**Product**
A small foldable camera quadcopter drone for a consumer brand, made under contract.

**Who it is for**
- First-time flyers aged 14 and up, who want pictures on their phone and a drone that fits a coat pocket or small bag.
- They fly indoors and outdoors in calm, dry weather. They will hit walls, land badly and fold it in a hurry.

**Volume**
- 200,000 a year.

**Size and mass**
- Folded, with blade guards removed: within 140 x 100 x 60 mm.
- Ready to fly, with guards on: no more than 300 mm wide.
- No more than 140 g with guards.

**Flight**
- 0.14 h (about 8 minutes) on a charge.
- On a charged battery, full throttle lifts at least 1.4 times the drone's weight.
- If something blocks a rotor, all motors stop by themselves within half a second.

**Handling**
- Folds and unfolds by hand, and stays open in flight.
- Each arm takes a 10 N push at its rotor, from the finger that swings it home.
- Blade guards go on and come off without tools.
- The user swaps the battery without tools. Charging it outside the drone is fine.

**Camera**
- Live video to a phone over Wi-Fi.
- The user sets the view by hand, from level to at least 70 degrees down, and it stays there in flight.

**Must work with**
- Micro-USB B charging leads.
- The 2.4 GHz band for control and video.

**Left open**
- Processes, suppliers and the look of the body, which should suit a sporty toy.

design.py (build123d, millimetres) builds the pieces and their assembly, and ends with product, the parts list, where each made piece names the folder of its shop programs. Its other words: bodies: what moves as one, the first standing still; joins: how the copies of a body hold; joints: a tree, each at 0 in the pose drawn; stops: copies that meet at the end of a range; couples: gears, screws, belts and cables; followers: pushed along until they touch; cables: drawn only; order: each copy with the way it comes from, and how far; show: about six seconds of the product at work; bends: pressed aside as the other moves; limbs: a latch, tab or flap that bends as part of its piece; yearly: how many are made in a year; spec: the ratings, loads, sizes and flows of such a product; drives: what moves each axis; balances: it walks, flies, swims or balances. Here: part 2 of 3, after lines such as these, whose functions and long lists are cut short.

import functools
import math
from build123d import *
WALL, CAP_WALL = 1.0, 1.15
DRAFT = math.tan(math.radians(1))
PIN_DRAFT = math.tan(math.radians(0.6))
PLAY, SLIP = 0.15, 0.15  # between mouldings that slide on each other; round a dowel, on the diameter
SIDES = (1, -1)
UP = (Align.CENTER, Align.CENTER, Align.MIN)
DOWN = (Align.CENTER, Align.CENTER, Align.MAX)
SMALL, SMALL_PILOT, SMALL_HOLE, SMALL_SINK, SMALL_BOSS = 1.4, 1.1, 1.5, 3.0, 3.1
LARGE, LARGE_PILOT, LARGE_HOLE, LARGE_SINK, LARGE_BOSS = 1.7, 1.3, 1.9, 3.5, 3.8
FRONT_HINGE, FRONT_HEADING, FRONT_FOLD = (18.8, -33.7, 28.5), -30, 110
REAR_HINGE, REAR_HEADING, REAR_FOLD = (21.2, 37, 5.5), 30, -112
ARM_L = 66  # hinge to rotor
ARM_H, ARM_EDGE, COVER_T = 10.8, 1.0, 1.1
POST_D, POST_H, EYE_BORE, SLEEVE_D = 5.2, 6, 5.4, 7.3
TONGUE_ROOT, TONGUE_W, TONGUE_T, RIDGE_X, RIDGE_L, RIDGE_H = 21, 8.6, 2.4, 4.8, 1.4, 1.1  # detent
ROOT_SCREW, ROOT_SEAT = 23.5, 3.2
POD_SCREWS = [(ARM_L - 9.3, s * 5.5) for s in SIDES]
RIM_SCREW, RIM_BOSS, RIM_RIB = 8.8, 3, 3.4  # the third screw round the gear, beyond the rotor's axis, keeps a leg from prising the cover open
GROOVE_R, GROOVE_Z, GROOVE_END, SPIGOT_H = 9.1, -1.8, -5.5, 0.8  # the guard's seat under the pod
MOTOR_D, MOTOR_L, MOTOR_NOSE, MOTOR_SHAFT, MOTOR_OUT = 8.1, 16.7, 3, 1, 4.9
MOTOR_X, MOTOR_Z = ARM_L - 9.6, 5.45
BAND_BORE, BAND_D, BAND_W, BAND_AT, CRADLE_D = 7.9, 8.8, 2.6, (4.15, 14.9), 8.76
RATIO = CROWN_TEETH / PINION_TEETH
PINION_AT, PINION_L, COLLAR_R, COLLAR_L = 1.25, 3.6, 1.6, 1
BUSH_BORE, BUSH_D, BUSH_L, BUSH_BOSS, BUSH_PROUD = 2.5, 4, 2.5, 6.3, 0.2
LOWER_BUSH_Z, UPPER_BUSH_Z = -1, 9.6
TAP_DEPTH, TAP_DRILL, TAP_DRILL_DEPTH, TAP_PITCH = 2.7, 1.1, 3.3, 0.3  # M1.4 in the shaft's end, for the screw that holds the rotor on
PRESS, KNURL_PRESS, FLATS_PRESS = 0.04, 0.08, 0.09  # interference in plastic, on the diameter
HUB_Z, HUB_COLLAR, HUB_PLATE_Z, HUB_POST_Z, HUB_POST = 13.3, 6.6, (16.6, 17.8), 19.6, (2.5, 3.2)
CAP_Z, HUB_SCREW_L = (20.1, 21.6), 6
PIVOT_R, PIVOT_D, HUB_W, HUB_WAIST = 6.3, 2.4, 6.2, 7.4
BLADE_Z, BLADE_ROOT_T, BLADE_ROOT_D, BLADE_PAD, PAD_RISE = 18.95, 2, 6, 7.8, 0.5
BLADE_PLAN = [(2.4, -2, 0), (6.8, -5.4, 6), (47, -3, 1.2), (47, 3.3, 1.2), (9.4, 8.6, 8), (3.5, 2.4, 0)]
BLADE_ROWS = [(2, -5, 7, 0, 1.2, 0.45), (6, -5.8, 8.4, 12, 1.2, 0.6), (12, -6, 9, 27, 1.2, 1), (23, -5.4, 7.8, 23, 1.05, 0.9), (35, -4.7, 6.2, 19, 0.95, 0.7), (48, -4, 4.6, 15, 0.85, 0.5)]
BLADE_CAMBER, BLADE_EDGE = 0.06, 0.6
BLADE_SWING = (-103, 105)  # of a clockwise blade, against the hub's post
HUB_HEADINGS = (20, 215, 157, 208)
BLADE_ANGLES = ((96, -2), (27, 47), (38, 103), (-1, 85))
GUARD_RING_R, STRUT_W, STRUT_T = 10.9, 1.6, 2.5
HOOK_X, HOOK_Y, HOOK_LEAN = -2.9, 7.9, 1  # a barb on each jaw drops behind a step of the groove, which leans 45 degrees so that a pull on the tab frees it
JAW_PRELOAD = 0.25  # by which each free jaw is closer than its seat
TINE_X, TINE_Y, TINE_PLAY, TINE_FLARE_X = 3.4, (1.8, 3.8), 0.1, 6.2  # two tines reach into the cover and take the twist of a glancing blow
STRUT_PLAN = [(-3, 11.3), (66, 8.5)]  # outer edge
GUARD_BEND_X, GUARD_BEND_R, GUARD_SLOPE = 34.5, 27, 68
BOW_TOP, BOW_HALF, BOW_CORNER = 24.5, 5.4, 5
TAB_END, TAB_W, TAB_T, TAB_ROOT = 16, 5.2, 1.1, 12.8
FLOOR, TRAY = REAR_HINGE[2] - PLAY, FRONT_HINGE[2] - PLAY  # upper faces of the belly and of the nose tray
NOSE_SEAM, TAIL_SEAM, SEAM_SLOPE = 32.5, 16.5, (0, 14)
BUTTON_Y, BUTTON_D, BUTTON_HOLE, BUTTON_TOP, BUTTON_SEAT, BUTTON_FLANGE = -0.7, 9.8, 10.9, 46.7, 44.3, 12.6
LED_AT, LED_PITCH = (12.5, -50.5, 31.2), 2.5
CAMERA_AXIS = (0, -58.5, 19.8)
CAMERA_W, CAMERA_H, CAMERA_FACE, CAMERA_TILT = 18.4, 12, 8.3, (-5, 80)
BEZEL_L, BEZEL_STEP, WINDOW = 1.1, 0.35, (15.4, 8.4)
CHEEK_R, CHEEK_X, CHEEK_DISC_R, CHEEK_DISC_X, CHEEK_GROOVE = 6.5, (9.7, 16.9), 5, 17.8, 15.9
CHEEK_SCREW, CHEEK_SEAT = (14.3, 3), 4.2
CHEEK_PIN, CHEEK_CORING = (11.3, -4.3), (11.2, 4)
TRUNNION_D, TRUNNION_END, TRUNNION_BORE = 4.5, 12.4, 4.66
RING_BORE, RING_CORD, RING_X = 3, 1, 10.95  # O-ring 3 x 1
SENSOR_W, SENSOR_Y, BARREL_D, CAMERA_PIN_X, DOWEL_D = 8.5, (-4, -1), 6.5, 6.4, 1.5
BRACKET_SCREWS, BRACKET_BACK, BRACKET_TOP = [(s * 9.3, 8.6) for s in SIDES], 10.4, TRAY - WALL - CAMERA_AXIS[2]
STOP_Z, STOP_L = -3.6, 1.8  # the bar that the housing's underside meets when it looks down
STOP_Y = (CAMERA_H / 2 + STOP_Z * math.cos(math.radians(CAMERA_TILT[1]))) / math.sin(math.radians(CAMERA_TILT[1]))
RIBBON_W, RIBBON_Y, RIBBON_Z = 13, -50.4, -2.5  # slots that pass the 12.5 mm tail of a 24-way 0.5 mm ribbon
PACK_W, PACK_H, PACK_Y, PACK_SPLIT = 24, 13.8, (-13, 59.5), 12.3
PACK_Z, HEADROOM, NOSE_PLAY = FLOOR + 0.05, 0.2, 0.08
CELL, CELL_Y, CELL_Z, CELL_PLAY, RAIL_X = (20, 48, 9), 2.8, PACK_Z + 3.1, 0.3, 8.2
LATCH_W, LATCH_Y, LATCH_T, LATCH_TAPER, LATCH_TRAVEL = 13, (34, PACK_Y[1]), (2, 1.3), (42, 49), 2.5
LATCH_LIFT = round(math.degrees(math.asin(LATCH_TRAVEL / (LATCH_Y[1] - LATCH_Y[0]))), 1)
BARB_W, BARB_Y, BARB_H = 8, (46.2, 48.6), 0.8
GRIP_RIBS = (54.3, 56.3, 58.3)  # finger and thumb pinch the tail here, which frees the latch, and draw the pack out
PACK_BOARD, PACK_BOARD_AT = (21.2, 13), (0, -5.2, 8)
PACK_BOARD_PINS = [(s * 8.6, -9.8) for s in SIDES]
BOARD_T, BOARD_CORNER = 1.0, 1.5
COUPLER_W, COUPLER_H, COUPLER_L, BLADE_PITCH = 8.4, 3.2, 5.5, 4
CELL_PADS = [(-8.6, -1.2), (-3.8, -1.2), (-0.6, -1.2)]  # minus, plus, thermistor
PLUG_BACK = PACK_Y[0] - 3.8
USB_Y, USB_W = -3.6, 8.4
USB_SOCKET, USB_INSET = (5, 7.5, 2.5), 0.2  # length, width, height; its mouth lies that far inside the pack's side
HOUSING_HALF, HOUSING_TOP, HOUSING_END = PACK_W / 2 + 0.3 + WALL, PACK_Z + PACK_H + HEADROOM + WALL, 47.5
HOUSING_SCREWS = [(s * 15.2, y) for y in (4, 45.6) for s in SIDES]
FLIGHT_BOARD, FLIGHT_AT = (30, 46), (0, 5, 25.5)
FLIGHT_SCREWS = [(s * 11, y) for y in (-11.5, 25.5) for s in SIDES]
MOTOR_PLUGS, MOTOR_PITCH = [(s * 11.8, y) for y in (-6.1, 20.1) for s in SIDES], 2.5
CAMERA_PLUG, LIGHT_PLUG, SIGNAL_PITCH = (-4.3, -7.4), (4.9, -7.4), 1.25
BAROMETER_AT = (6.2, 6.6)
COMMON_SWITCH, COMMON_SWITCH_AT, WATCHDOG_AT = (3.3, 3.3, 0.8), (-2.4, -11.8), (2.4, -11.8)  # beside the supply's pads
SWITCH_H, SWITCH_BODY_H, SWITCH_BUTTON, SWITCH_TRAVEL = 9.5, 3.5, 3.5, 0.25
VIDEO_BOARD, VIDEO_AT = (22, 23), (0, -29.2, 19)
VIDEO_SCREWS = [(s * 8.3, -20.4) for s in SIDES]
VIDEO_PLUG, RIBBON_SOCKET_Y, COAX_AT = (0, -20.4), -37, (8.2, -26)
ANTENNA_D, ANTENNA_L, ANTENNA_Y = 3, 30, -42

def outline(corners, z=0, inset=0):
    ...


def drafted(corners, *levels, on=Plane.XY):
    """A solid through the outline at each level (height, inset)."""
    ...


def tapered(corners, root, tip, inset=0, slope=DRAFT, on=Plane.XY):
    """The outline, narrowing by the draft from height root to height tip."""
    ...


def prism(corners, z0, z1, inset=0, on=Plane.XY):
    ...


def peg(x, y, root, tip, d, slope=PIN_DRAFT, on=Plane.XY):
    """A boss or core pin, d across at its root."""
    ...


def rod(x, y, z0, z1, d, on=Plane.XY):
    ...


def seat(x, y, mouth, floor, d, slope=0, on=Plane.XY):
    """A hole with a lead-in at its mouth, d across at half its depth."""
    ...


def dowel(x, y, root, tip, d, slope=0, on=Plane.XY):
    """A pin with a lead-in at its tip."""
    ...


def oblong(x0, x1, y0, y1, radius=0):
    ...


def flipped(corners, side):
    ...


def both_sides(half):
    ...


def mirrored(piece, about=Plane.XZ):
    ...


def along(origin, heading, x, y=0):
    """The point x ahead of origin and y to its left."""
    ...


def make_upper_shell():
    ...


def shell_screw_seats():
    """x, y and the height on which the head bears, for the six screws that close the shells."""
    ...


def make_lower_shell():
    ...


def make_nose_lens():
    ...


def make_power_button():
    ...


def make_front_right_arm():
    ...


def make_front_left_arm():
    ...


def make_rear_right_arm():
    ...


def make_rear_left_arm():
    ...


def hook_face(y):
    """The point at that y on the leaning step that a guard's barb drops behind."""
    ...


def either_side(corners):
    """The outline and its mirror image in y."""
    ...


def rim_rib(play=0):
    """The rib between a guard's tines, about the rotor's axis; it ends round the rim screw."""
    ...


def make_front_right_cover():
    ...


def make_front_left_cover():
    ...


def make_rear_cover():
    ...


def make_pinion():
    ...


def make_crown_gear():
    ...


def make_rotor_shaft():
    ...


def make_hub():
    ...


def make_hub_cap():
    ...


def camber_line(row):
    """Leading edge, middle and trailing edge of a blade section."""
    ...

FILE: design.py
@functools.cache
def make_clockwise_blade():
    sections = []
    for row in BLADE_ROWS:
        upper, lower = ([p + Vector(0, 0, s * t / 2) for p, t in zip(camber_line(row), (BLADE_EDGE, row[4], BLADE_EDGE))] for s in SIDES)
        sections.append(Wire([Edge.make_three_point_arc(*upper), Edge.make_line(upper[2], lower[2]), Edge.make_three_point_arc(*lower[::-1]), Edge.make_line(lower[0], upper[0])]))
    with BuildPart() as blade:
        add(Solid.make_loft(sections))
        add(prism(BLADE_PLAN, -8, 8), mode=Mode.INTERSECT)
        # the root, and a pad that stands proud of the blade and rises where it has left the hub
        face, half = BLADE_ROOT_T / 2, BLADE_ROOT_D / 2 - 0.5
        side_view = [(-1, -face, 0), (BLADE_PAD, -face, 0), (BLADE_PAD, face + PAD_RISE, 0), (HUB_W / 2 + 0.5, face, 0), (-1, face, 0)]
        add([rod(0, 0, -face, face, BLADE_ROOT_D), prism(oblong(-1, BLADE_PAD, 0.3 - half, 0.3 + half, half), -2, 2) & prism(side_view, -5, 5, on=Plane.XZ)])
        add(rod(0, 0, -face, face, PIVOT_D + 0.2), mode=Mode.SUBTRACT)
    return blade.part


def make_anticlockwise_blade():
    return mirrored(make_clockwise_blade())


def strut_line(lift):
    """Side view of a strut's face, lift above its underside: start, the bend's three points, and a point beyond the bow."""
    radius, centre = GUARD_BEND_R - lift, (GUARD_BEND_X, GROOVE_Z + 0.05 + GUARD_BEND_R)
    bend = [along(centre, share * GUARD_SLOPE - 90, radius) for share in (0, 0.5, 1)]
    return [(STRUT_PLAN[0][0], bend[0][1]), *bend, along(bend[2], GUARD_SLOPE, 14)]


def guard_hoop(share=0):
    """What the struts and the bow enclose, inset by that share of their width."""
    (x0, y0), (x1, y1) = STRUT_PLAN
    plan = tapered([(x0 - 5, -y0, 0), (x1 + 5, -y1, 0), (x1 + 5, y1, 0), (x0 - 5, y0, 0)], GROOVE_Z - 1, 30, share * STRUT_W, slope=DRAFT)
    top = BOW_TOP - share * 2.8
    front = both_sides([(14, GROOVE_Z - 2, 0), (14, top - BOW_CORNER * 2.6, 0), (BOW_HALF - share, top, 0)])
    return plan & prism(front, -20, 80, on=Plane.YZ)


def make_guard():
    with BuildPart() as guard:
        with BuildSketch(Plane.XZ):
            with BuildLine():
                under, over = strut_line(0), strut_line(STRUT_T)
                for line in (under, over):
                    Line(*line[:2])
                    ThreePointArc(*line[1:4])
                    Line(*line[3:])
                Line(under[0], over[0])
                Line(under[-1], over[-1])
            make_face()
        extrude(amount=15, both=True)
        add(guard_hoop(), mode=Mode.INTERSECT)
        add(guard_hoop(1), mode=Mode.SUBTRACT)
        foot, top = GROOVE_Z + 0.05, COVER_T - 0.05
        add(rod(0, 0, foot, top, 2 * GUARD_RING_R))
        add([prism(oblong(GROOVE_R, TAB_END, -TAB_W / 2, TAB_W / 2, 0.8), top - TAB_T, top), prism(oblong(GROOVE_R, TAB_ROOT, -TAB_W / 2, TAB_W / 2), foot, top)])
        add([rod(0, 0, foot, top, 2 * GROOVE_R), prism(oblong(-15, GROOVE_END, -15, 15), foot, top)], mode=Mode.SUBTRACT)
        # the jaws spread over the cup on the barbs' ramps; the tines are pointed
        grip, (inner, outer) = HOOK_Y - JAW_PRELOAD, TINE_Y
        barb = [*[(hook_face(y + JAW_PRELOAD)[0] - PLAY, y, 0) for y in (grip, GROOVE_R + 0.2)], (GROOVE_END, GROOVE_R + 0.2, 0), (GROOVE_END, HOOK_Y + 0.9, 0), (GROOVE_END + 1.5, grip, 0)]
        tine = [(TINE_X, inner + 0.35, 0), (TINE_X + 0.8, inner, 0), (GROOVE_R + 0.4, inner, 0), (GROOVE_R + 0.4, outer, 0), (TINE_X + 1.4, outer, 0), (TINE_X, outer - 0.65, 0)]
        add([prism(corners, foot, top) for corners in either_side(barb) + either_side(tine)])
        add(prism(rim_rib(TINE_PLAY), foot, top), mode=Mode.SUBTRACT)
    return guard.part


# ---------------------------------------------------------------- camera

def make_camera_front():
    face = oblong(-CAMERA_W / 2, CAMERA_W / 2, -CAMERA_H / 2, CAMERA_H / 2, 2)
    ahead = Plane.XZ
    with BuildPart() as front:
        step, (w, h) = CAMERA_FACE - BEZEL_L, WINDOW
        add([tapered(face, 0, step, on=ahead), drafted(face, (step, BEZEL_STEP + 0.1), (CAMERA_FACE - 0.3, BEZEL_STEP + 0.12), (CAMERA_FACE, BEZEL_STEP + 0.4), on=ahead)])
        add(tapered(oblong(-w / 2, w / 2, -h / 2, h / 2, 3), CAMERA_FACE, CAMERA_FACE - 0.3, slope=0.5, on=ahead), mode=Mode.SUBTRACT)  # the window inside the bezel
        add(tapered(face, 0, CAMERA_FACE - 1.3, CAP_WALL, on=ahead), mode=Mode.SUBTRACT)
        add(seat(0, 0, CAMERA_FACE - 1.3, CAMERA_FACE, BARREL_D - 1.4, on=ahead), mode=Mode.SUBTRACT)
        for side in SIDES:  # pillars beside the sensor, and trunnions with a groove for the friction ring
            add(tapered(oblong(*sorted((side * (SENSOR_W / 2 + 0.05), side * (CAMERA_W / 2 - 0.5))), -1.8, 1.8), CAMERA_FACE - 1, 0, slope=PIN_DRAFT, on=ahead))
            add(seat(side * CAMERA_PIN_X, 0, 0, 5.5, DOWEL_D, on=ahead), mode=Mode.SUBTRACT)
            add(dowel(0, 0, side * (CAMERA_W / 2 - CAP_WALL), side * TRUNNION_END, TRUNNION_D, on=Plane.YZ))
            add(rod(0, 0, side * RING_X - 0.65, side * RING_X + 0.65, 6, on=Plane.YZ) - rod(0, 0, -20, 20, RING_BORE, on=Plane.YZ), mode=Mode.SUBTRACT)
    return front.part


def half_drum(profile, side):
    """Half of a body turned about the tilt axis from (x, radius): ahead of it for side -1, behind it for 1."""
    return Solid.revolve(Face(Wire.make_polygon([(x, 0, r) for x, r in profile])), 180, Axis((0, 0, 0), (-side, 0, 0)))


def camera_back_skin(wall=0):
    x, r = CAMERA_W / 2 - wall, CAMERA_H / 2 - wall
    return half_drum([(-x, 0), (-x + 0.2, r - 1.2), (-x + 1.2, r), (x - 1.2, r), (x - 0.2, r - 1.2), (x, 0)], 1)


def make_camera_back():
    ahead = Plane.XZ
    with BuildPart() as back:
        add(camera_back_skin())
        add(camera_back_skin(WALL), mode=Mode.SUBTRACT)
        for side in SIDES:
            add([peg(side * CAMERA_PIN_X, 0, -5.4, 0, DOWEL_D + 1.2, on=ahead), dowel(side * CAMERA_PIN_X, 0, 0, 2.8, DOWEL_D - SLIP, on=ahead)])
            add(peg(side * 2.6, 2.4, -4.8, -SENSOR_Y[1], 1.6, on=ahead))  # holds the sensor forward
            add(rod(0, 0, side * (CAMERA_W / 2 - WALL - 0.2), side * 10, TRUNNION_D + 0.1, on=Plane.YZ), mode=Mode.SUBTRACT)
        add(prism(oblong(-RIBBON_W / 2, RIBBON_W / 2, RIBBON_Z - 0.6, RIBBON_Z + 0.6), -8, -3, on=ahead), mode=Mode.SUBTRACT)
    return back.part


def cheek(side):
    (x0, x1), r = CHEEK_X, CHEEK_R
    groove = [(CHEEK_GROOVE - 0.25, r), (CHEEK_GROOVE, r - 0.25), (CHEEK_GROOVE + 0.25, r)]
    return half_drum([(x0, 0), (x0 + 0.2, r - 0.3), (x0 + 0.5, r), *groove, (x1 - 0.4, r), (x1 - 0.1, r - 0.4), (x1, CHEEK_DISC_R), (CHEEK_DISC_X - 0.5, CHEEK_DISC_R), (CHEEK_DISC_X - 0.2, CHEEK_DISC_R - 0.3), (CHEEK_DISC_X, 0)], side)


def cheek_hollows(side):
    """The trunnion's bore and a pocket that keeps the walls even."""
    pocket = tapered(oblong(TRUNNION_END + 1.1, CHEEK_X[1] - 0.7, -4, 0.6, 0.8), 0, -side * 3.8, on=Plane.XZ)
    return [rod(0, 0, CHEEK_X[0] - 0.5, TRUNNION_END + 0.1, TRUNNION_BORE, on=Plane.YZ), pocket]


@functools.cache
def make_right_cheek_cap():
    ahead = Plane.XZ
    with BuildPart() as cap:
        add(cheek(-1))
        add(cheek_hollows(-1), mode=Mode.SUBTRACT)
        add(dowel(*CHEEK_PIN, 0, -1.8, DOWEL_D - SLIP, on=ahead))
        add([rod(*CHEEK_SCREW, CHEEK_SEAT, CHEEK_R, SMALL_SINK, on=ahead), rod(*CHEEK_SCREW, 0, CHEEK_SEAT, SMALL_HOLE, on=ahead)], mode=Mode.SUBTRACT)
    return cap.part


def make_left_cheek_cap():
    return mirrored(make_right_cheek_cap(), Plane.YZ)


def bracket_side():
    """An upright of the bracket seen from the side: y and z."""
    back = STOP_Y + STOP_L
    return [(0, -CHEEK_R, 0), (back, STOP_Z - 1.2, 0), (back, STOP_Z, 0), (BRACKET_BACK, BRACKET_TOP - 4.6, 0), (BRACKET_BACK, BRACKET_TOP, 0), (0, BRACKET_TOP, 0)]


def bracket_plan(x0, x1):
    """A strip that closes in toward the back by the draft."""
    lean = BRACKET_BACK * DRAFT
    return [(x0, 0, 0), (x1, 0, 0), (x1 - lean, BRACKET_BACK, 0), (x0 - math.copysign(lean, x0), BRACKET_BACK, 0)]


def bracket_notch():
    return prism(oblong(-RIBBON_W / 2, RIBBON_W / 2, RIBBON_Y - CAMERA_AXIS[1] - 1.4, BRACKET_BACK + 1), BRACKET_TOP - 1.6, BRACKET_TOP + 1)


def bracket_pilots():
    return [seat(x, y, BRACKET_TOP, BRACKET_TOP - 3.6, SMALL_PILOT) for x, y in BRACKET_SCREWS]


def make_camera_bracket():
    ahead, across, top = Plane.XZ, Plane.YZ, BRACKET_TOP
    under = top - 1.25
    with BuildPart() as bracket:
        add(cheek(1))
        add(prism(bracket_side(), 0, 20, on=across) & prism(bracket_plan(CHEEK_X[0], CHEEK_X[0] + 2), -10, 10))
        add(prism([(0, under, 0), (BRACKET_BACK, under - 0.15, 0), (BRACKET_BACK, top, 0), (0, top, 0)], 0, CHEEK_X[0] + 1, on=across))
        add(prism(oblong(0, CHEEK_X[0] + 1, STOP_Y, STOP_Y + STOP_L), STOP_Z - 1.2, STOP_Z))  # stop for looking down
        add(prism(oblong(0, 3, -3, 0), under, top))  # stop for looking up
        x, y = BRACKET_SCREWS[0]
        add(tapered(oblong(x - 1.6, x + 1.6, top - 4.6, top - 0.5), -BRACKET_BACK, 1.7 - y, on=ahead))
        add(cheek_hollows(1), mode=Mode.SUBTRACT)
        add([seat(*CHEEK_PIN, 0, -2.2, DOWEL_D, on=ahead), seat(*CHEEK_SCREW, 0, -4.4, SMALL_PILOT, on=ahead), peg(*CHEEK_CORING, 0, -4, DOWEL_D, on=ahead)], mode=Mode.SUBTRACT)
        mirror(about=across)
        add([bracket_notch(), *bracket_pilots()], mode=Mode.SUBTRACT)
    return bracket.part


# ---------------------------------------------------------------- battery

def pack_outline():
    return oblong(-PACK_W / 2, PACK_W / 2, *PACK_Y, 2)


def pack_ports():
    """Notches for the plug and for a micro-USB B charging lead."""
    z = PACK_BOARD_AT[2] + BOARD_T - 0.3
    return [tapered(oblong(-COUPLER_W / 2 - 0.2, COUPLER_W / 2 + 0.2, PACK_Y[0] - 2, PACK_Y[0] + 1.5), PACK_SPLIT, z),
            tapered(oblong(PACK_W / 2 - 1.5, PACK_W / 2 + 2, USB_Y - USB_W / 2, USB_Y + USB_W / 2), PACK_SPLIT, z)]


def latch_notch():
    return tapered(oblong(-LATCH_W / 2 - 1.1, LATCH_W / 2 + 1.1, PACK_Y[1] - 2, PACK_Y[1] + 20), PACK_SPLIT, PACK_Z + WALL)


def grip_rib(y, face, height, width):
    return prism([(y - 0.6, face, 0), (y + 0.6, face, 0), (y + 0.3, face + height, 0), (y - 0.3, face + height, 0)], -width / 2, width / 2, on=Plane.YZ)


def make_battery_tray():
    floor = PACK_Z + WALL
    with BuildPart() as tray:
        add(drafted(pack_outline(), (PACK_Z, 0.5), (PACK_Z + 0.4, 0.1), (PACK_SPLIT, 0)))
        add(tapered(pack_outline(), PACK_SPLIT, floor, WALL, PIN_DRAFT), mode=Mode.SUBTRACT)
        add([*pack_ports(), latch_notch(), prism(oblong(-LATCH_W / 2 - 1, LATCH_W / 2 + 1, LATCH_Y[0], PACK_Y[1]), PACK_Z, floor)], mode=Mode.SUBTRACT)
        # latch: a tongue on a stiff sill, with a barb and a ribbed thumb pad
        (root, tip), (thick, thin), inner = LATCH_Y, (PACK_Z + t for t in LATCH_T), PACK_W / 2 - WALL / 2
        add(prism([(root, PACK_Z, 0), (tip, PACK_Z, 0), (tip, thin, 0), (LATCH_TAPER[1], thin, 0), (LATCH_TAPER[0], thick, 0), (root, thick, 0)], -LATCH_W / 2, LATCH_W / 2, on=Plane.YZ))
        add(prism([(root - 9, floor, 0), (root, floor, 0), (root, CELL_Z, 0), (root - 2, CELL_Z, 0), (root - 2, thick, 0), (root - 5, thick, 0)], -inner, inner, on=Plane.YZ))
        add(prism([(BARB_Y[0], PACK_Z, 0), (BARB_Y[1] - 0.5, PACK_Z - BARB_H, 0), (BARB_Y[1], PACK_Z - BARB_H, 0), (BARB_Y[1], PACK_Z, 0)], -BARB_W / 2, BARB_W / 2, on=Plane.YZ))
        add([grip_rib(y, PACK_Z, -BARB_H, LATCH_W) for y in GRIP_RIBS])
        # the cell lies on three rails, between sloping ribs, behind a bulkhead that shields it from the board, and against two stops
        front, back = CELL_Y - CELL_PLAY, CELL_Y + CELL[1] + CELL_PLAY
        for x, end in ((-RAIL_X, back), (0, root - 1), (RAIL_X, back)):
            add(prism(oblong(x - 0.5, x + 0.5, front - WALL / 2, end + WALL / 2), floor, CELL_Z))
        bulkhead = both_sides([(inner, floor, 0), (inner, PACK_SPLIT - 0.2, 0), (PACK_W / 2 - WALL - 0.3, PACK_SPLIT - 0.2, 0), (PACK_W / 2 - WALL - 0.5, CELL_Z + CELL[2] - 1, 0)])
        add(prism(bulkhead, -front - 1, 2 - front, on=Plane.XZ) & tapered(oblong(-PACK_W, PACK_W, front - WALL - 0.1, front), floor, PACK_Z + PACK_H, slope=PIN_DRAFT))
        for x, _ in CELL_PADS:  # slots for the cell's leads
            add(tapered(oblong(x - 0.9, x + 0.9, front - 2, front + 1), PACK_Z + PACK_H, PACK_SPLIT - 0.5, slope=PIN_DRAFT), mode=Mode.SUBTRACT)
        for side in SIDES:
            beside = CELL[0] / 2 + CELL_PLAY
            for y in (CELL_Y + 8, CELL_Y + CELL[1] - 8):
                add(prism(flipped([(inner, floor, 0), (inner, PACK_SPLIT - 0.2, 0), (beside + 0.06, PACK_SPLIT - 1.5, 0), (beside, floor, 0)], side), -y - 1.5, 1.5 - y, on=Plane.XZ))
            add(tapered(flipped(oblong(RAIL_X - 0.5, inner, back, back + 1.2), side), floor, PACK_SPLIT - 0.2, slope=PIN_DRAFT))
        for x, y in PACK_BOARD_PINS:
            add([rod(x, y, floor, PACK_BOARD_AT[2], 3), dowel(x, y, PACK_BOARD_AT[2], PACK_BOARD_AT[2] + BOARD_T - 0.1, DOWEL_D - SLIP)])
    return tray.part


def make_battery_lid():
    top = PACK_Z + PACK_H
    with BuildPart() as lid:
        add(drafted(pack_outline(), (PACK_SPLIT, 0), (top - 0.4, 0.1), (top, 0.5)))
        add(tapered(pack_outline(), PACK_SPLIT, top - WALL, WALL, PIN_DRAFT), mode=Mode.SUBTRACT)
        add([grip_rib(y, top, 0.5, PACK_W - 6) for y in GRIP_RIBS])
        for side in SIDES:  # pointed tongues locate it in the tray for welding, ahead of the cell and behind it
            x = sorted((side * (PACK_W / 2 - WALL - 0.05), side * (PACK_W / 2 - WALL - 0.95)))
            for y0, y1 in ((PACK_Y[0] + 2, PACK_Y[0] + 4.4), (PACK_Y[1] - 6, PACK_Y[1] - 2.5)):
                add(drafted(oblong(*x, y0, y1), (PACK_SPLIT, 0), (PACK_SPLIT - 1, 0), (PACK_SPLIT - 1.5, 0.25)))
                add(drafted(oblong(x[0] - 0.3 * (side < 0), x[1] + 0.3 * (side > 0), y0, y1), (PACK_SPLIT, 0), (top - 0.5, -0.06)))
        for x, y in PACK_BOARD_PINS:  # pillars that hold the board down
            add(peg(x, y, top - WALL, PACK_BOARD_AT[2] + BOARD_T, 3.1))
        # this wall closes the notch, and stops the latch before it can reach the cell
        add(tapered(oblong(-LATCH_W / 2 - 1, LATCH_W / 2 + 1, PACK_Y[1] - WALL, PACK_Y[1]), PACK_SPLIT, PACK_Z + LATCH_T[1] + LATCH_TRAVEL, slope=PIN_DRAFT))
    return lid.part


def housing_skin(share=0):
    inset = share * WALL
    return tapered(oblong(-HOUSING_HALF - 0.15, HOUSING_HALF + 0.15, PACK_Y[0] - 0.25 - WALL, HOUSING_END + 3 * share), FLOOR - share, HOUSING_TOP - inset, inset, PIN_DRAFT)


def plug_notch():
    return tapered(oblong(-COUPLER_W / 2 - 0.1, COUPLER_W / 2 + 0.1, PACK_Y[0] - 4, PACK_Y[0] + 1), FLOOR - 1, PACK_SPLIT, slope=PIN_DRAFT)


def housing_ear(x, y, inner, outer):
    """Outline of the screw lug at x, y, between two distances from the middle."""
    return flipped(oblong(inner, outer, y - 1.7, y + 1.7), math.copysign(1, x))


def make_battery_housing():
    with BuildPart() as housing:
        add(housing_skin())
        for x, y in HOUSING_SCREWS:
            add(prism(housing_ear(x, y, HOUSING_HALF - 0.5, abs(x) + 1.4), TAIL_SEAM - 1.5, TAIL_SEAM - 0.5))
            add(Solid.make_loft([outline(housing_ear(x, y, HOUSING_HALF - 0.5, HOUSING_HALF + out), z) for z, out in ((FLOOR, 0.16), (TAIL_SEAM - 1.5, 0.26))], ruled=True))
            add(rod(x, y, FLOOR, HOUSING_TOP, SMALL_HOLE), mode=Mode.SUBTRACT)
        add([housing_skin(1), plug_notch()], mode=Mode.SUBTRACT)
        for side in SIDES:  # ramps that centre the pack's nose before the plug's blades reach it
            near, back, y = PACK_W / 2 + NOSE_PLAY, HOUSING_HALF - WALL / 2, PACK_Y[0]
            ramp = flipped([(near, y + 2, 0), (near, y + 8.5, 0), (back, y + 16, 0), (back, y + 2, 0)], side)
            add(drafted(ramp, *[(z, (PACK_SPLIT - z) * PIN_DRAFT) for z in (FLOOR, HOUSING_TOP - WALL / 2)]))
        for x, y in FLIGHT_SCREWS:
            add(peg(x, y, HOUSING_TOP, FLIGHT_AT[2], SMALL_BOSS + 0.3))
            add(seat(x, y, FLIGHT_AT[2], FLIGHT_AT[2] - 4, SMALL_PILOT), mode=Mode.SUBTRACT)
        for y0, y1 in ((-9, 5), (8, 22), (28, 43)):  # windows that save weight and cool the pack
            add(prism(oblong(-8.5, 8.5, y0, y1, 2), HOUSING_TOP - WALL, HOUSING_TOP), mode=Mode.SUBTRACT)
    return housing.part


# ---------------------------------------------------------------- boards

def board(size, holes, d):
    with BuildPart() as bare:
        with BuildSketch():
            RectangleRounded(*size, BOARD_CORNER)
            with Locations(*holes):
                Circle(d / 2, mode=Mode.SUBTRACT)
        extrude(amount=BOARD_T)
    return bare.part


def make_flight_board():
    return board(FLIGHT_BOARD, [(x, y - FLIGHT_AT[1]) for x, y in FLIGHT_SCREWS], SMALL_HOLE + 0.1)


def make_video_board():
    return board(VIDEO_BOARD, [(x, y - VIDEO_AT[1]) for x, y in VIDEO_SCREWS], SMALL_HOLE + 0.1)


def make_pack_board():
    return board(PACK_BOARD, [(x, y - PACK_BOARD_AT[1]) for x, y in PACK_BOARD_PINS], DOWEL_D)


# ---------------------------------------------------------------- bought parts

@functools.cache
def make_screw(d, length, pointed=True):
    head, height = 1.9 * d, 0.83 * d
    tip, lead_in = (0.15, 0.8 * d) if pointed else (d / 2 - 0.2, 0.2)
    with BuildPart() as screw:
        with BuildSketch(Plane.XZ):
            Polygon((0, -length), (tip, -length), (d / 2, lead_in - length), (d / 2, 0), (head / 2, 0), (head / 2, 0.57 * height), (0.35 * head, height), (0, height), align=None)
        revolve(axis=Axis.Z)
        with Locations((0, 0, height)), PolarLocations(0, 2, angular_range=180):
            Box(0.55 * head, 0.25 * d, 0.6 * height, align=DOWN, mode=Mode.SUBTRACT)
    return screw.part


def make_motor_can():
    with BuildPart() as can:
        Cylinder(MOTOR_D / 2, MOTOR_L, align=DOWN)
        fillet(can.edges().group_by(Axis.Z)[-1], 0.4)
        Cylinder(MOTOR_NOSE / 2, 0.8, align=UP)
        add([rod(0, 0, -MOTOR_L, 0.4 - MOTOR_L, MOTOR_D - 1), rod(0, 0, 1, 2 - MOTOR_L, MOTOR_SHAFT + 0.06)], mode=Mode.SUBTRACT)
    return can.part


def make_motor_shaft():
    with BuildPart() as shaft:
        add(rod(0, 0, 2.1 - MOTOR_L, MOTOR_OUT, MOTOR_SHAFT))
        chamfer(shaft.edges().group_by(Axis.Z)[-1], 0.1)
    return shaft.part


def sleeve(bore, d, length, edge=0):
    with BuildPart() as tube:
        Cylinder(d / 2, length, align=UP)
        if edge:
            chamfer(tube.edges().filter_by(GeomType.CIRCLE), edge)
        Cylinder(bore / 2, length, align=UP, mode=Mode.SUBTRACT)
    return tube.part


def make_motor_band():
    return sleeve(BAND_BORE, BAND_D, BAND_W)


def make_bush():
    return sleeve(BUSH_BORE, BUSH_D, BUSH_L, 0.2)


def make_friction_ring():
    with BuildPart() as ring:
        Torus((RING_BORE + RING_CORD) / 2, RING_CORD / 2)
    return ring.part


def make_camera_module():
    with BuildPart() as module:
        add(prism(oblong(-SENSOR_W / 2, SENSOR_W / 2, -SENSOR_W / 2, SENSOR_W / 2, 0.4), -SENSOR_Y[1], -SENSOR_Y[0], on=Plane.XZ))
        add([rod(0, 0, -SENSOR_Y[0], CAMERA_FACE - 1.3, BARREL_D, on=Plane.XZ), rod(0, 0, CAMERA_FACE - 1.3, CAMERA_FACE - 0.4, BARREL_D - 1.5, on=Plane.XZ)])
        add(peg(0, 0, CAMERA_FACE - 0.4, CAMERA_FACE - 0.9, 3.6, 2, on=Plane.XZ), mode=Mode.SUBTRACT)
    return module.part


def make_led():
    with BuildPart() as led:
        Cylinder(1.9, 1, align=UP)
        Cylinder(1.5, 5.15, align=UP)
        fillet(led.edges().group_by(Axis.Z)[-1], 1.4)
        with GridLocations(LED_PITCH, 0, 2, 1):
            Box(0.5, 0.5, 4, align=DOWN)
    return led.part


def make_antenna():
    with BuildPart() as antenna:
        add(rod(0, 0, -ANTENNA_L / 2, ANTENNA_L / 2, ANTENNA_D, on=Plane.YZ))
        chamfer(antenna.edges().filter_by(GeomType.CIRCLE), 0.5)
    return antenna.part


def make_cell():
    with BuildPart() as cell:
        Box(*CELL, align=(Align.CENTER, Align.MIN, Align.MIN))
        fillet(cell.edges().filter_by(Axis.Y), 1.5)
    return cell.part


def make_switch_body():
    with BuildPart() as body:
        Box(6, 6, SWITCH_BODY_H, align=UP)
        with GridLocations(7.4, 4.5, 2, 2):
            Box(1.6, 0.7, 0.3, align=UP)
        add(rod(0, 0, SWITCH_BODY_H - 1.5 - SWITCH_TRAVEL, SWITCH_BODY_H, SWITCH_BUTTON + 0.2), mode=Mode.SUBTRACT)
    return body.part

def make_switch_plunger():
    with BuildPart() as plunger:
        add(rod(0, 0, SWITCH_BODY_H - 1.5, SWITCH_H, SWITCH_BUTTON))
        chamfer(plunger.edges().group_by(Axis.Z)[-1], 0.15)
    return plunger.part


def socket(length, width, height, _):
    with BuildPart() as shroud:
        Box(length, width, height, align=UP)
        add(prism(oblong(0.5 - length / 2, length / 2 - 0.5, 0.5 - width / 2, width / 2 - 0.5), 1.2, height), mode=Mode.SUBTRACT)
        add(prism(oblong(-0.6, 0.6, 0, width), 2, height), mode=Mode.SUBTRACT)  # keyway
    return shroud.part


def plug(length, width, height, mated):
    with BuildPart() as housing:
        add(prism(oblong(0.5 - length / 2, length / 2 - 0.5, 0.5 - width / 2, width / 2 - 0.5), 1.2, height, -PRESS / 2))
        add([prism(oblong(-0.5, 0.5, 0, width / 2), 2.2, height), prism(oblong(-length / 2, length / 2, -width / 2, width / 2), height, mated)])
    return housing.part


POWER_WAY, SIGNAL_WAY = (6, 4, 6, 8), (6.75, 3.2, 4.2, 5.7)  # length, width, height and mated height: BT2.0, 2 poles; Molex PicoBlade, 4 ways
LIGHT_WAY = (SIGNAL_WAY[0] - SIGNAL_PITCH, *SIGNAL_WAY[1:])  # Molex PicoBlade, 3 ways, so that the video lead can't enter the lights' socket


def make_pack_socket():
    with BuildPart() as block:
        add(prism(oblong(-COUPLER_W / 2, COUPLER_W / 2, 0, COUPLER_L), 0, COUPLER_H))
        for side in SIDES:
            slot = oblong(side * BLADE_PITCH / 2 - 0.35, side * BLADE_PITCH / 2 + 0.35, 0.5, COUPLER_H - 0.5)
            add(drafted(slot, (0, -0.35), (-0.7, 0), (0.8 - COUPLER_L, 0), on=Plane.XZ), mode=Mode.SUBTRACT)  # flared
    return block.part


def make_pack_plug():
    """It stands on the belly; its side ribs lie just ahead of the housing's front wall, and its blades point to the tail."""
    low, high = FLOOR, PACK_SPLIT - 0.05
    wall = PACK_Y[0] - 0.25
    with BuildPart() as block:
        add(prism(oblong(-COUPLER_W / 2, COUPLER_W / 2, PLUG_BACK, wall + 0.2), low, high))
        add(prism(oblong(-COUPLER_W / 2 - 1.2, COUPLER_W / 2 + 1.2, wall - 2.3, wall - WALL - 0.05), low, high))
        for side in SIDES:
            z = PACK_BOARD_AT[2] + BOARD_T
            blade = oblong(side * BLADE_PITCH / 2 - 0.3, side * BLADE_PITCH / 2 + 0.3, z + 0.6, z + COUPLER_H - 0.6)
            add(drafted(blade, (-wall, 0), (-wall - 4.5, 0), (-wall - 5, 0.2), on=Plane.XZ))
    return block.part


def make_charging_socket():
    """Its mouth faces +x."""
    length, width, height = USB_SOCKET
    with BuildPart() as shell:
        add(prism(oblong(-width / 2, width / 2, 0, height, 0.6), -length, 0, on=Plane.YZ))
        add(prism(oblong(0.3 - width / 2, width / 2 - 0.3, 0.3, height - 0.3, 0.3), 0.6 - length, 0, on=Plane.YZ), mode=Mode.SUBTRACT)
        add(prism(oblong(-1.9, 1.9, 1, 1.6), 0.3 - length, -0.8, on=Plane.YZ))  # tongue with the contacts
    return shell.part


def make_common_switch():
    with BuildPart() as package:
        Box(*COMMON_SWITCH, align=UP)
    return package.part


def make_watchdog():
    with BuildPart() as chip:
        Box(2.9, 1.6, 1.1, align=UP)
        add([prism(oblong(x - 0.2, x + 0.2, -1.4, end), 0, 0.3) for x, end in ((-0.95, 1.4), (0, 0), (0.95, 1.4))])  # five legs
    return chip.part


def make_foam():
    with BuildPart() as foam:
        Box(4.4, 4.4, 3, align=UP)
        Box(2.8, 3.2, 1.2, align=UP, mode=Mode.SUBTRACT)
    return foam.part


# ---------------------------------------------------------------- where things stand

ARM_NAMES = ("front right", "front left", "rear right", "rear left")
HEADINGS = (FRONT_HEADING, 180 - FRONT_HEADING, REAR_HEADING, 180 - REAR_HEADING)
FOLDS = (FRONT_FOLD, -FRONT_FOLD, REAR_FOLD, -REAR_FOLD)
SPINS = (-1, 1, 1, -1)  # seen from above, -1 is clockwise
HINGES = [(s * x, y, z) for x, y, z in (FRONT_HINGE, REAR_HINGE) for s in SIDES]
ARMS = [Location(hinge, (0, 0, heading)) for hinge, heading in zip(HINGES, HEADINGS)]
PODS = [place * Pos(ARM_L, 0) for place in ARMS]
MOTORS = [place * Location((MOTOR_X, 0, MOTOR_Z), (0, 90, 0)) for place in ARMS]
HUBS = [Location(pod.position, (0, 0, heading)) for pod, heading in zip(PODS, HUB_HEADINGS)]
BLADES = [[hub * Rot(0, 0, 180 * k) * Location((PIVOT_R, 0, BLADE_Z), (0, 0, angle)) for k, angle in enumerate(angles)] for hub, angles in zip(HUBS, BLADE_ANGLES)]
CAMERA = Location(CAMERA_AXIS)
FLIGHT_TOP, VIDEO_TOP, PACK_BOARD_TOP = FLIGHT_AT[2] + BOARD_T, VIDEO_AT[2] + BOARD_T, PACK_BOARD_AT[2] + BOARD_T
POWER_PLACES = [Location((x, y, FLIGHT_TOP), (0, 0, -math.copysign(90, y))) for x, y in MOTOR_PLUGS]
SIGNAL_PLACES = [Pos(*CAMERA_PLUG, FLIGHT_TOP), Pos(*VIDEO_PLUG, VIDEO_TOP)]
FROM_BELOW, FROM_AHEAD = Rot(180, 0, 0), Rot(90, 0, 0)

if __name__ == "__main__":
    rear_cover, motor_can, motor_shaft, motor_band, pinion = make_rear_cover(), make_motor_can(), make_motor_shaft(), make_motor_band(), make_pinion()
    crown_gear, rotor_shaft, bush, hub, hub_cap, guard = make_crown_gear(), make_rotor_shaft(), make_bush(), make_hub(), make_hub_cap(), make_guard()
    clockwise_blade, anticlockwise_blade, friction_ring, led = make_clockwise_blade(), make_anticlockwise_blade(), make_friction_ring(), make_led()
    motor_socket, motor_plug, signal_socket, signal_plug = socket(*POWER_WAY), plug(*POWER_WAY), socket(*SIGNAL_WAY), plug(*SIGNAL_WAY)
    assembly = Compound(children=[
        Location() * make_lower_shell(),  # Lower shell-1
        Location() * make_upper_shell(),  # Upper shell-1
        Location() * make_nose_lens(),  # Nose lens-1
        Pos(0, BUTTON_Y) * make_power_button(),  # Power button-1
        ARMS[0] * make_front_right_arm(),  # Front right arm-1
        ARMS[1] * make_front_left_arm(),  # Front left arm-1
        ARMS[2] * make_rear_right_arm(),  # Rear right arm-1
        ARMS[3] * make_rear_left_arm(),  # Rear left arm-1
        ARMS[0] * make_front_right_cover(),  # Front right cover-1
        ARMS[1] * make_front_left_cover(),  # Front left cover-1
        *[place * rear_cover for place in ARMS[2:]],  # Rear cover
        *[place * motor_can for place in MOTORS],  # Motor can
        *[place * motor_shaft for place in MOTORS],  # Motor shaft
        *[place * Pos(0, 0, -back - BAND_W / 2) * motor_band for place in MOTORS for back in BAND_AT],  # Motor band
        *[place * Pos(0, 0, PINION_AT) * pinion for place in MOTORS],  # Pinion
        *[place * crown_gear for place in PODS],  # Crown gear
        *[place * rotor_shaft for place in HUBS],  # Rotor shaft
        *[place * Pos(0, 0, z) * bush for place in PODS for z in (UPPER_BUSH_Z, LOWER_BUSH_Z)],  # Bush
        *[place * hub for place in HUBS],  # Hub
        *[place * hub_cap for place in HUBS],  # Hub cap
        *[place * clockwise_blade for pair, spin in zip(BLADES, SPINS) if spin < 0 for place in pair],  # Clockwise blade
        *[place * anticlockwise_blade for pair, spin in zip(BLADES, SPINS) if spin > 0 for place in pair],  # Anticlockwise blade
        *[place * guard for place in PODS],  # Guard
        CAMERA * make_camera_bracket(),  # Camera bracket-1
        CAMERA * make_right_cheek_cap(),  # Right cheek cap-1
        CAMERA * make_left_cheek_cap(),  # Left cheek cap-1
        CAMERA * make_camera_front(),  # Camera front-1
        CAMERA * make_camera_back(),  # Camera back-1
        CAMERA * make_camera_module(),  # Camera module-1
        *[CAMERA * Location((side * RING_X, 0, 0), (0, 90, 0)) * friction_ring for side in SIDES],  # Friction ring
        Location() * make_battery_housing(),  # Battery housing-1
        Location() * make_pack_plug(),  # Pack plug-1
        Location() * make_battery_tray(),  # Battery tray-1
        Location() * make_battery_lid(),  # Battery lid-1
        Pos(0, CELL_Y, CELL_Z) * make_cell(),  # Cell-1
        Pos(PACK_BOARD_AT) * make_pack_board(),  # Pack board-1
        Pos(0, PACK_Y[0] + 0.2, PACK_BOARD_TOP) * make_pack_socket(),  # Pack socket-1
        Pos(PACK_W / 2 - USB_INSET, USB_Y, PACK_BOARD_TOP) * make_charging_socket(),  # Charging socket-1
        Pos(FLIGHT_AT) * make_flight_board(),  # Flight board-1
        Pos(VIDEO_AT) * make_video_board(),  # Video board-1
        Pos(0, BUTTON_Y, FLIGHT_TOP) * make_switch_body(),  # Switch body-1
        Pos(0, BUTTON_Y, FLIGHT_TOP) * make_switch_plunger(),  # Switch plunger-1
        Pos(*BAROMETER_AT, FLIGHT_TOP) * make_foam(),  # Barometer foam-1
        Pos(*COMMON_SWITCH_AT, FLIGHT_TOP) * make_common_switch(),  # Common switch-1
        Pos(*WATCHDOG_AT, FLIGHT_TOP) * make_watchdog(),  # Watchdog-1
        *[place * motor_socket for place in POWER_PLACES],  # Motor socket
        *[place * motor_plug for place in POWER_PLACES],  # Motor plug
        *[place * signal_socket for place in SIGNAL_PLACES],  # Signal socket
        *[place * signal_plug for place in SIGNAL_PLACES],  # Signal plug
        Pos(*LIGHT_PLUG, FLIGHT_TOP) * socket(*LIGHT_WAY),  # Light socket-1
        Pos(*LIGHT_PLUG, FLIGHT_TOP) * plug(*LIGHT_WAY),  # Light plug-1
        *[Pos(side * LED_AT[0], *LED_AT[1:]) * FROM_AHEAD * led for side in SIDES],  # Nose light
        Pos(0, ANTENNA_Y, TRAY + ANTENNA_D / 2) * make_antenna(),  # Antenna-1
        *[Pos(place) * FROM_BELOW * make_screw(LARGE, 10) for place in shell_screw_seats()[:4]],  # Hinge screw
        *[Pos(place) * FROM_BELOW * make_screw(LARGE, 6) for place in shell_screw_seats()[4:]],  # Nose screw
        *[place * Pos(at) * FROM_BELOW * make_screw(SMALL, 5) for place in ARMS for at in [(ROOT_SCREW, 0, ROOT_SEAT - WALL), *POD_SCREWS]],  # Arm screw
        *[place * Pos(RIM_SCREW, 0, GROOVE_Z - COVER_T) * FROM_BELOW * make_screw(SMALL, 8) for place in PODS],  # Pod screw
        *[place * Pos(0, 0, HUB_POST_Z + 0.9) * make_screw(SMALL, HUB_SCREW_L, pointed=False) for place in HUBS],  # Hub screw
        *[CAMERA * Pos(side * CHEEK_SCREW[0], -CHEEK_SEAT, CHEEK_SCREW[1]) * FROM_AHEAD * make_screw(SMALL, 8) for side in SIDES],  # Cheek screw
        *[Pos(x, CAMERA_AXIS[1] + y, TRAY) * make_screw(SMALL, 4) for x, y in BRACKET_SCREWS],  # Bracket screw
        *[Pos(x, y, TAIL_SEAM - 0.5) * make_screw(SMALL, 5) for x, y in HOUSING_SCREWS],  # Housing screw
        *[Pos(x, y, z) * make_screw(SMALL, 4) for spots, z in ((FLIGHT_SCREWS, FLIGHT_TOP), (VIDEO_SCREWS, VIDEO_TOP)) for x, y in spots],  # Board screw
    ])


# ---------------------------------------------------------------- the product

ARM_COPIES = [f"{name.capitalize()} arm-1" for name in ARM_NAMES]
COVER_COPIES = ["Front right cover-1", "Front left cover-1", "Rear cover-1", "Rear cover-2"]
BLADE_COPIES = [[f"{hand} blade-{k}" for k in pair] for hand, pair in (("Clockwise", (1, 2)), ("Anticlockwise", (1, 2)), ("Anticlockwise", (3, 4)), ("Clockwise", (3, 4)))]
GREY, BLACK = "#7f8b96 plastic", "#1e2026 plastic"
X, Y, Z, MINUS_Y, MINUS_Z = [1, 0, 0], [0, 1, 0], [0, 0, 1], [0, -1, 0], [0, 0, -1]
MOTOR = "coreless motor 8.1 x 16.7, knurled shaft 1, 3.4 V, 53000 rpm, 4.8 mN m at stall"
SWITCH = "tact switch PTS645SM95, 9.5 high, 1.6 N, 12 V 50 mA"
STALL_TORQUE, STEADY_TORQUE, MESH_EFFICIENCY, MOTOR_RPM = 0.0048, 0.0011, 0.85, 53000


def spot(place, x=0, y=0, z=0):
    return [round(v, 3) for v in (place * Pos(x, y, z)).position]


def way(place, x=0, y=0, z=0):
    return [round(v, 5) for v in (place * Pos(x, y, z)).position - place.position]


def copies(name, *numbers):
    return [f"{name}-{k}" for k in numbers]


def made(name, material, finish, **more):
    return name, {"folder": name.lower().replace(" ", "_"), "material": material, "finish": finish, **more}


def bought(name, what, material, finish, grams, **more):
    return name, {"bought": what, "material": material, "finish": finish, "grams": grams, **more}


pieces = dict([
    *[made(name, "ABS", GREY) for name in ("Lower shell", "Upper shell", "Power button", "Front right arm", "Front left arm", "Rear right arm", "Rear left arm", "Front right cover", "Front left cover", "Rear cover", "Battery tray", "Battery lid")],
    *[made(name, "ABS", BLACK) for name in ("Hub", "Hub cap", "Camera bracket", "Right cheek cap", "Left cheek cap", "Camera front", "Camera back", "Battery housing")],
    *[made(name, "PP", BLACK) for name in ("Clockwise blade", "Anticlockwise blade")],
    made("Guard", "PP", BLACK, flexible=True),
    made("Nose lens", "PC", "#c9ced6 plastic"),
    made("Pinion", "PA6", "white plastic"),
    made("Crown gear", "acetal (POM)", "white plastic"),
    made("Rotor shaft", "cold-heading steel C10C", "steel"),
    made("Flight board", "FR4", "#b3231c plastic"),
    made("Video board", "FR4", "#15171a plastic"),
    made("Pack board", "FR4", "#1c6b3a plastic"),
    bought("Motor can", MOTOR, "steel, nickel plated", "nickel", 4),
    bought("Motor shaft", MOTOR, "stainless steel", "steel", 0.1),
    bought("Motor band", "silicone sleeve 7.9 x 0.45, 2.6 long", "silicone", "black rubber", 0.03),
    bought("Bush", "sintered bronze bush 2.5 x 4 x 2.5, oiled", "sintered bronze", "bronze", 0.13),
    bought("Camera module", "camera module OV2640 with lens, 8.5 x 8.5, on a 24-way ribbon, 2.8 V 0.14 W", "plastic and glass", "black plastic", 0.6),
    ("Friction ring", {"bought": "ORING 3x1"}),
    bought("Cell", "lithium polymer pouch cell 902048, 3.7 V, 750 mAh, 25 C, with 20 A protection board and thermistor", "cell in aluminium foil", "aluminium", 16.5),
    bought("Pack socket", "battery blade socket with flared slots, 2 poles, 4 mm pitch, 15 A", "pa6", "black plastic", 0.3),
    bought("Pack plug", "battery blade plug, 2 poles, 4 mm pitch, 15 A", "pa6", "black plastic", 0.4),
    bought("Charging socket", "micro-USB B board socket, 5 poles, 1.8 A", "stainless steel", "steel", 0.3),
    bought("Switch body", SWITCH, "pa6", "black plastic", 0.25),
    bought("Switch plunger", SWITCH, "pom", "grey plastic", 0.1),
    bought("Barometer foam", "open-cell foam cap 4.4 x 4.4 x 3, self-adhesive", "foam", "black rubber", 0.01),
    bought("Common switch", "P-channel MOSFET 20 V, 20 A, 7 mOhm at 2.5 V, 3.3 x 3.3 x 0.8", "epoxy and copper", "black plastic", 0.03),
    bought("Watchdog", "watchdog timer 0.1 s, 3 V, open-drain output, SOT-23-5", "epoxy and copper", "black plastic", 0.02),
    bought("Motor socket", "BT2.0 board socket, keyed, 2 poles, 1 mm pins, 9 A", "pa6", "white plastic", 0.15),
    bought("Motor plug", "BT2.0 plug, keyed, 2 poles, 9 A", "pa6", "white plastic", 0.15),
    bought("Signal socket", "Molex PicoBlade board socket, 4 ways, 1 A", "pa6", "white plastic", 0.08),
    bought("Signal plug", "Molex PicoBlade plug, 4 ways, 1 A", "pa6", "white plastic", 0.05),
    bought("Light socket", "Molex PicoBlade board socket, 3 ways, 1 A", "pa6", "white plastic", 0.07),
    bought("Light plug", "Molex PicoBlade plug, 3 ways, 1 A", "pa6", "white plastic", 0.04),
    ("Nose light", {"bought": "LED 3", "finish": "clear"}),
    bought("Antenna", "sleeve dipole antenna 2.4 GHz, 3 x 30, on coaxial lead", "brass in heat-shrink sleeve", "black plastic", 0.4),
    bought("Hub screw", "pan head screw M1.4 x 6, cross recess, with locking patch", "steel, nickel plated", "nickel", 0.1,
           threads=[{"male": True, "d": SMALL, "pitch": TAP_PITCH, "from": [0, 0, 0], "to": [0, 0, -HUB_SCREW_L]}]),
    *[(f"{name} screw", {"bought": f"TAPPING {size}"}) for name, size in (("Hinge", "1.7x10"), ("Nose", "1.7x6"), ("Arm", "1.4x5"), ("Pod", "1.4x8"), ("Cheek", "1.4x8"), ("Bracket", "1.4x4"), ("Housing", "1.4x5"), ("Board", "1.4x4"))],
])

bodies = {"frame": ["Lower shell-1", "Upper shell-1"],
          "camera": ["Camera front-1", "Camera back-1", "Camera module-1", *copies("Friction ring", 1, 2)],
          "battery": ["Battery tray-1", "Battery lid-1", "Cell-1", "Pack board-1", "Pack socket-1", "Charging socket-1"],
          "button": ["Power button-1", "Switch plunger-1"]}
joins = [["Camera back-1", "Camera front-1", "glue"],
         ["Power button-1", "Switch plunger-1", "rests"],  # it sits over the plunger and the upper shell keeps it in by its flange
         ["Battery lid-1", "Battery tray-1", "weld"],  # ultrasonic; the ridge that melts into the seam is not drawn
         ["Cell-1", "Battery tray-1", "glue"], ["Barometer foam-1", "Flight board-1", "glue"],  # double-sided tape
         ["Antenna-1", "Lower shell-1", "glue"], *[[light, "Lower shell-1", "glue"] for light in copies("Nose light", 1, 2)],
         ["Switch body-1", "Flight board-1", "solder"], ["Common switch-1", "Flight board-1", "solder"], ["Watchdog-1", "Flight board-1", "solder"],
         ["Charging socket-1", "Pack board-1", "solder"], ["Pack socket-1", "Pack board-1", "solder"],  # all sockets are drawn without their solder legs
         *[[f"Signal socket-{k}", on, "solder"] for k, on in ((1, "Flight board-1"), (2, "Video board-1"))], ["Light socket-1", "Flight board-1", "solder"],
         *[[f"Signal plug-{k}", f"Signal socket-{k}", "press"] for k in (1, 2)], ["Light plug-1", "Light socket-1", "press"]]  # all plugs hold by a friction lock and pull out by hand
joints = [{"name": "camera tilt", "type": "hinge", "on": "frame", "moves": "camera", "at": list(CAMERA_AXIS), "axis": X, "range": list(CAMERA_TILT), "holds_by": ["Friction ring-1", "Camera bracket-1"]},
          {"name": "battery slide", "type": "slide", "on": "frame", "moves": "battery", "at": [0, PACK_Y[1], PACK_Z], "axis": Y, "range": [0, 70], "comes_out": True,
           "after": {"battery latch": LATCH_LIFT}, "holds_by": ["Battery tray-1", "Lower shell-1"]},
          {"name": "button press", "type": "slide", "on": "frame", "moves": "button", "at": [0, BUTTON_Y, BUTTON_TOP], "axis": MINUS_Z, "range": [0, SWITCH_TRAVEL], "holds_by": ["Switch plunger-1", "Switch body-1"]}]
limbs = [{"name": "battery latch", "of": "Battery tray-1", "box": [[-LATCH_W / 2 - 0.3, LATCH_Y[0] + 0.5, PACK_Z - 2], [LATCH_W / 2 + 0.3, LATCH_Y[1] + 0.5, PACK_Z + LATCH_T[0] + 0.2]],
          "at": [0, LATCH_Y[0], PACK_Z + LATCH_T[0] / 2], "axis": X, "range": [0, LATCH_LIFT]}]
stops = [{"joint": "camera tilt", "at": end, "between": ["Camera front-1", "Camera bracket-1"]} for end in CAMERA_TILT]
couples, drives, followers, arm_steps, rotor_steps = [], [], [], [], []

# For folding, each hub stands across its arm with both blades laid back along it; the rear guards are pulled off first
HUB_FOLDED, BLADES_FOLDED, GUARD_AWAY = 90, (98, -87), 70
folded_rotors, straight_blades = [], {}
for k, name in enumerate(ARM_NAMES):
    hand = math.copysign(1, FOLDS[k])
    pose = {f"{name} rotor": (HEADINGS[k] + hand * HUB_FOLDED - HUB_HEADINGS[k] + 180) % 360 - 180}
    for j in (0, 1):
        pose[f"{name} blade {j + 1} pivot"] = hand * BLADES_FOLDED[j] - BLADE_ANGLES[k][j]
        straight_blades[f"{name} blade {j + 1} pivot"] = -BLADE_ANGLES[k][j]
    folded_rotors.append(pose)

for k, name in enumerate(ARM_NAMES):
    n, arm_copy, cover_copy = k + 1, ARM_COPIES[k], COVER_COPIES[k]
    can, spindle, small_gear, wheel, shaft, rotor_hub, cap, hub_screw, guard_copy = (f"{piece}-{n}" for piece in ("Motor can", "Motor shaft", "Pinion", "Crown gear", "Rotor shaft", "Hub", "Hub cap", "Hub screw", "Guard"))
    bands, bushes, screws = copies("Motor band", 2 * n - 1, 2 * n), copies("Bush", 2 * n - 1, 2 * n), [*copies("Arm screw", 3 * n - 2, 3 * n - 1, 3 * n), f"Pod screw-{n}"]
    outward = way(ARMS[k], 1)
    bodies |= {f"{name} arm": [arm_copy, cover_copy, can, *bands, *bushes, *screws], f"{name} armature": [spindle, small_gear], f"{name} hub": [wheel, shaft, rotor_hub, cap, hub_screw], f"{name} guard": [guard_copy]}
    joins += [[bushes[0], arm_copy, "press"], [bushes[1], cover_copy, "press"],
              [small_gear, spindle, "press"], [wheel, shaft, "press"],  # onto knurls, drawn plain at their outside diameter
              *[[band, can, "press"] for band in bands],  # stretched over the can and drawn free
              [f"Motor socket-{n}", "Flight board-1", "solder"], [f"Motor plug-{n}", f"Motor socket-{n}", "press"]]
    joints += [{"name": f"{name} fold", "type": "hinge", "on": "frame", "moves": f"{name} arm", "at": list(HINGES[k]), "axis": Z, "range": sorted((0, FOLDS[k])), "holds_by": [cover_copy, "Lower shell-1"], "after": {**folded_rotors[k], f"{name} guard clip": GUARD_AWAY if k > 1 else 0}, "lifted": True},
               {"name": f"{name} motor", "type": "hinge", "on": f"{name} arm", "moves": f"{name} armature", "at": spot(MOTORS[k]), "axis": outward},
               {"name": f"{name} rotor", "type": "hinge", "on": f"{name} arm", "moves": f"{name} hub", "at": spot(PODS[k], z=HUB_Z), "axis": Z},
               {"name": f"{name} guard clip", "type": "slide", "on": f"{name} arm", "moves": f"{name} guard", "at": spot(PODS[k]), "axis": outward, "range": [0, GUARD_AWAY],
                "comes_out": True, "holds_by": [guard_copy, cover_copy]}]  # its jaws spread over the pod and grip the groove
    for j, blade_copy in enumerate(BLADE_COPIES[k]):
        bodies[f"{name} blade {j + 1}"] = [blade_copy]
        pivot, other = (f"{name} blade {i + 1} pivot" for i in (j, 1 - j))
        swing = sorted(-SPINS[k] * end - BLADE_ANGLES[k][j] for end in BLADE_SWING)
        joints.append({"name": pivot, "type": "hinge", "on": f"{name} hub", "moves": f"{name} blade {j + 1}", "at": spot(BLADES[k][j]), "axis": Z, "range": swing, "holds_by": "load", "after": {other: straight_blades[other]}})
        stops += [{"joint": pivot, "at": end, "between": [blade_copy, rotor_hub]} for end in swing]
    stops += [{"joint": f"{name} fold", "at": end, "between": [arm_copy, "Lower shell-1"]} for end in (0, FOLDS[k])]
    couples.append({"follows": f"{name} motor", "drive": f"{name} rotor", "ratio": RATIO, "between": [small_gear, wheel]})
    drives.append({"joint": f"{name} rotor", "by": [can, spindle], "rated": STEADY_TORQUE * RATIO * MESH_EFFICIENCY, "peak": STALL_TORQUE * RATIO * MESH_EFFICIENCY, "speed": round(MOTOR_RPM * 6 / RATIO), "brake": False})
    limbs.append({"name": f"{name} detent", "of": cover_copy, "box": [[SLEEVE_D / 2, -TONGUE_W / 2 - 0.1, -RIDGE_H - 0.2], [TONGUE_ROOT - 0.5, TONGUE_W / 2 + 0.1, TONGUE_T + 0.2]], "at": spot(ARMS[k], TONGUE_ROOT - 0.5, 0, TONGUE_T / 2), "axis": way(ARMS[k], 0, 1), "range": [0, 3.7]})
    followers.append({"joint": f"{name} detent", "between": [f"{name} detent", "Lower shell-1"], "toward": -1})
    arm_steps += [{"group": f"{name} wheel", "steps": [{"put": [shaft]}, {"put": [wheel], "from": MINUS_Z, "travel": 14}]},
                  {"group": f"{name} motor", "steps": [{"put": [can, spindle]}, {"put": [bands[1]], "from": way(ARMS[k], -1), "travel": 8}, {"put": [bands[0]], "from": outward, "travel": 14}, {"put": [small_gear], "from": outward, "travel": 8}]},
                  {"group": f"{name} cover", "steps": [{"put": [cover_copy]}, {"put": [bushes[1]], "from": Z, "travel": 8}]},
                  {"group": f"{name} arm", "steps": [{"put": [arm_copy]}, {"put": [bushes[0]], "from": MINUS_Z, "travel": 16},
                                                     *[{"put": [f"@{name} {part}"], "from": MINUS_Z, "travel": 22} for part in ("wheel", "motor", "cover")], {"put": screws, "from": MINUS_Z, "travel": 12}]}]
    rotor_steps += [{"put": [rotor_hub], "from": Z, "travel": 10}, {"put": BLADE_COPIES[k], "from": Z, "travel": 10}, {"put": [cap], "from": Z, "travel": 10}, {"put": [hub_screw], "from": Z, "travel": 10}]

order = [
    *arm_steps,
    {"group": "camera head", "steps": [{"put": ["Camera front-1"]}, {"put": ["Camera module-1"], "from": Y, "travel": 14}, {"put": ["Camera back-1"], "from": Y, "travel": 12},
                                       {"put": ["Friction ring-1"], "from": X, "travel": 6}, {"put": ["Friction ring-2"], "from": [-1, 0, 0], "travel": 6}]},
    {"group": "camera", "steps": [{"put": ["Camera bracket-1"]}, {"put": ["@camera head"], "from": MINUS_Y, "travel": 16}, {"put": ["Right cheek cap-1", "Left cheek cap-1"], "from": MINUS_Y, "travel": 14},
                                  {"put": copies("Cheek screw", 1, 2), "from": MINUS_Y, "travel": 14}]},
    {"group": "flight board", "steps": [{"put": ["Flight board-1"]}, {"put": ["Common switch-1", "Watchdog-1", "Switch body-1", "Switch plunger-1"], "from": Z, "travel": 8},
                                        {"put": [*copies("Motor socket", 1, 2, 3, 4), "Signal socket-1", "Light socket-1", "Barometer foam-1"], "from": Z, "travel": 12}]},
    {"group": "video board", "steps": [{"put": ["Video board-1"]}, {"put": ["Signal socket-2"], "from": Z, "travel": 8}]},
    {"group": "pack board", "steps": [{"put": ["Pack board-1"]}, {"put": ["Pack socket-1", "Charging socket-1"], "from": Z, "travel": 8}]},
    {"group": "battery", "steps": [{"put": ["Battery tray-1"]}, {"put": ["@pack board"], "from": Z, "travel": 12}, {"put": ["Cell-1"], "from": Z, "travel": 12}, {"put": ["Battery lid-1"], "from": Z, "travel": 12}]},
    {"put": ["Lower shell-1"]},
    {"put": ["@camera"], "from": MINUS_Z, "travel": 28},
    {"put": copies("Bracket screw", 1, 2), "from": Z, "travel": 12},
    {"put": ["Nose lens-1"], "from": Z, "travel": 10},
    {"put": copies("Nose light", 1, 2), "from": Z, "travel": 10},
    {"put": ["@video board"], "from": Z, "travel": 24},
    {"put": copies("Board screw", 5, 6), "from": Z, "travel": 24},
    {"put": ["Antenna-1"], "from": Z, "travel": 10},
    {"put": ["Pack plug-1"], "from": Z, "travel": 30},
    {"put": ["Battery housing-1"], "from": Z, "travel": 30},
    {"put": copies("Housing screw", 1, 2, 3, 4), "from": Z, "travel": 24},
    {"put": ["@flight board"], "from": Z, "travel": 14},
    {"put": copies("Board screw", 1, 2, 3, 4), "from": Z, "travel": 16},
    *[{"put": [f"@{name} arm"], "from": Z, "travel": 32} for name in ARM_NAMES],
    {"put": [*copies("Motor plug", 1, 2, 3, 4), *copies("Signal plug", 1, 2), "Light plug-1"], "from": Z, "travel": 24},
    {"put": ["Power button-1"], "from": Z, "travel": 10},
    {"put": ["Upper shell-1"], "from": Z, "travel": 40},
    {"put": [*copies("Hinge screw", 1, 2, 3, 4), *copies("Nose screw", 1, 2)], "from": MINUS_Z, "travel": 36},
    *rotor_steps,
    {"put": ["@battery"], "from": Y, "travel": 72},
    *[{"put": [f"Guard-{k + 1}"], "from": way(place, 1), "travel": 24} for k, place in enumerate(ARMS)],
]
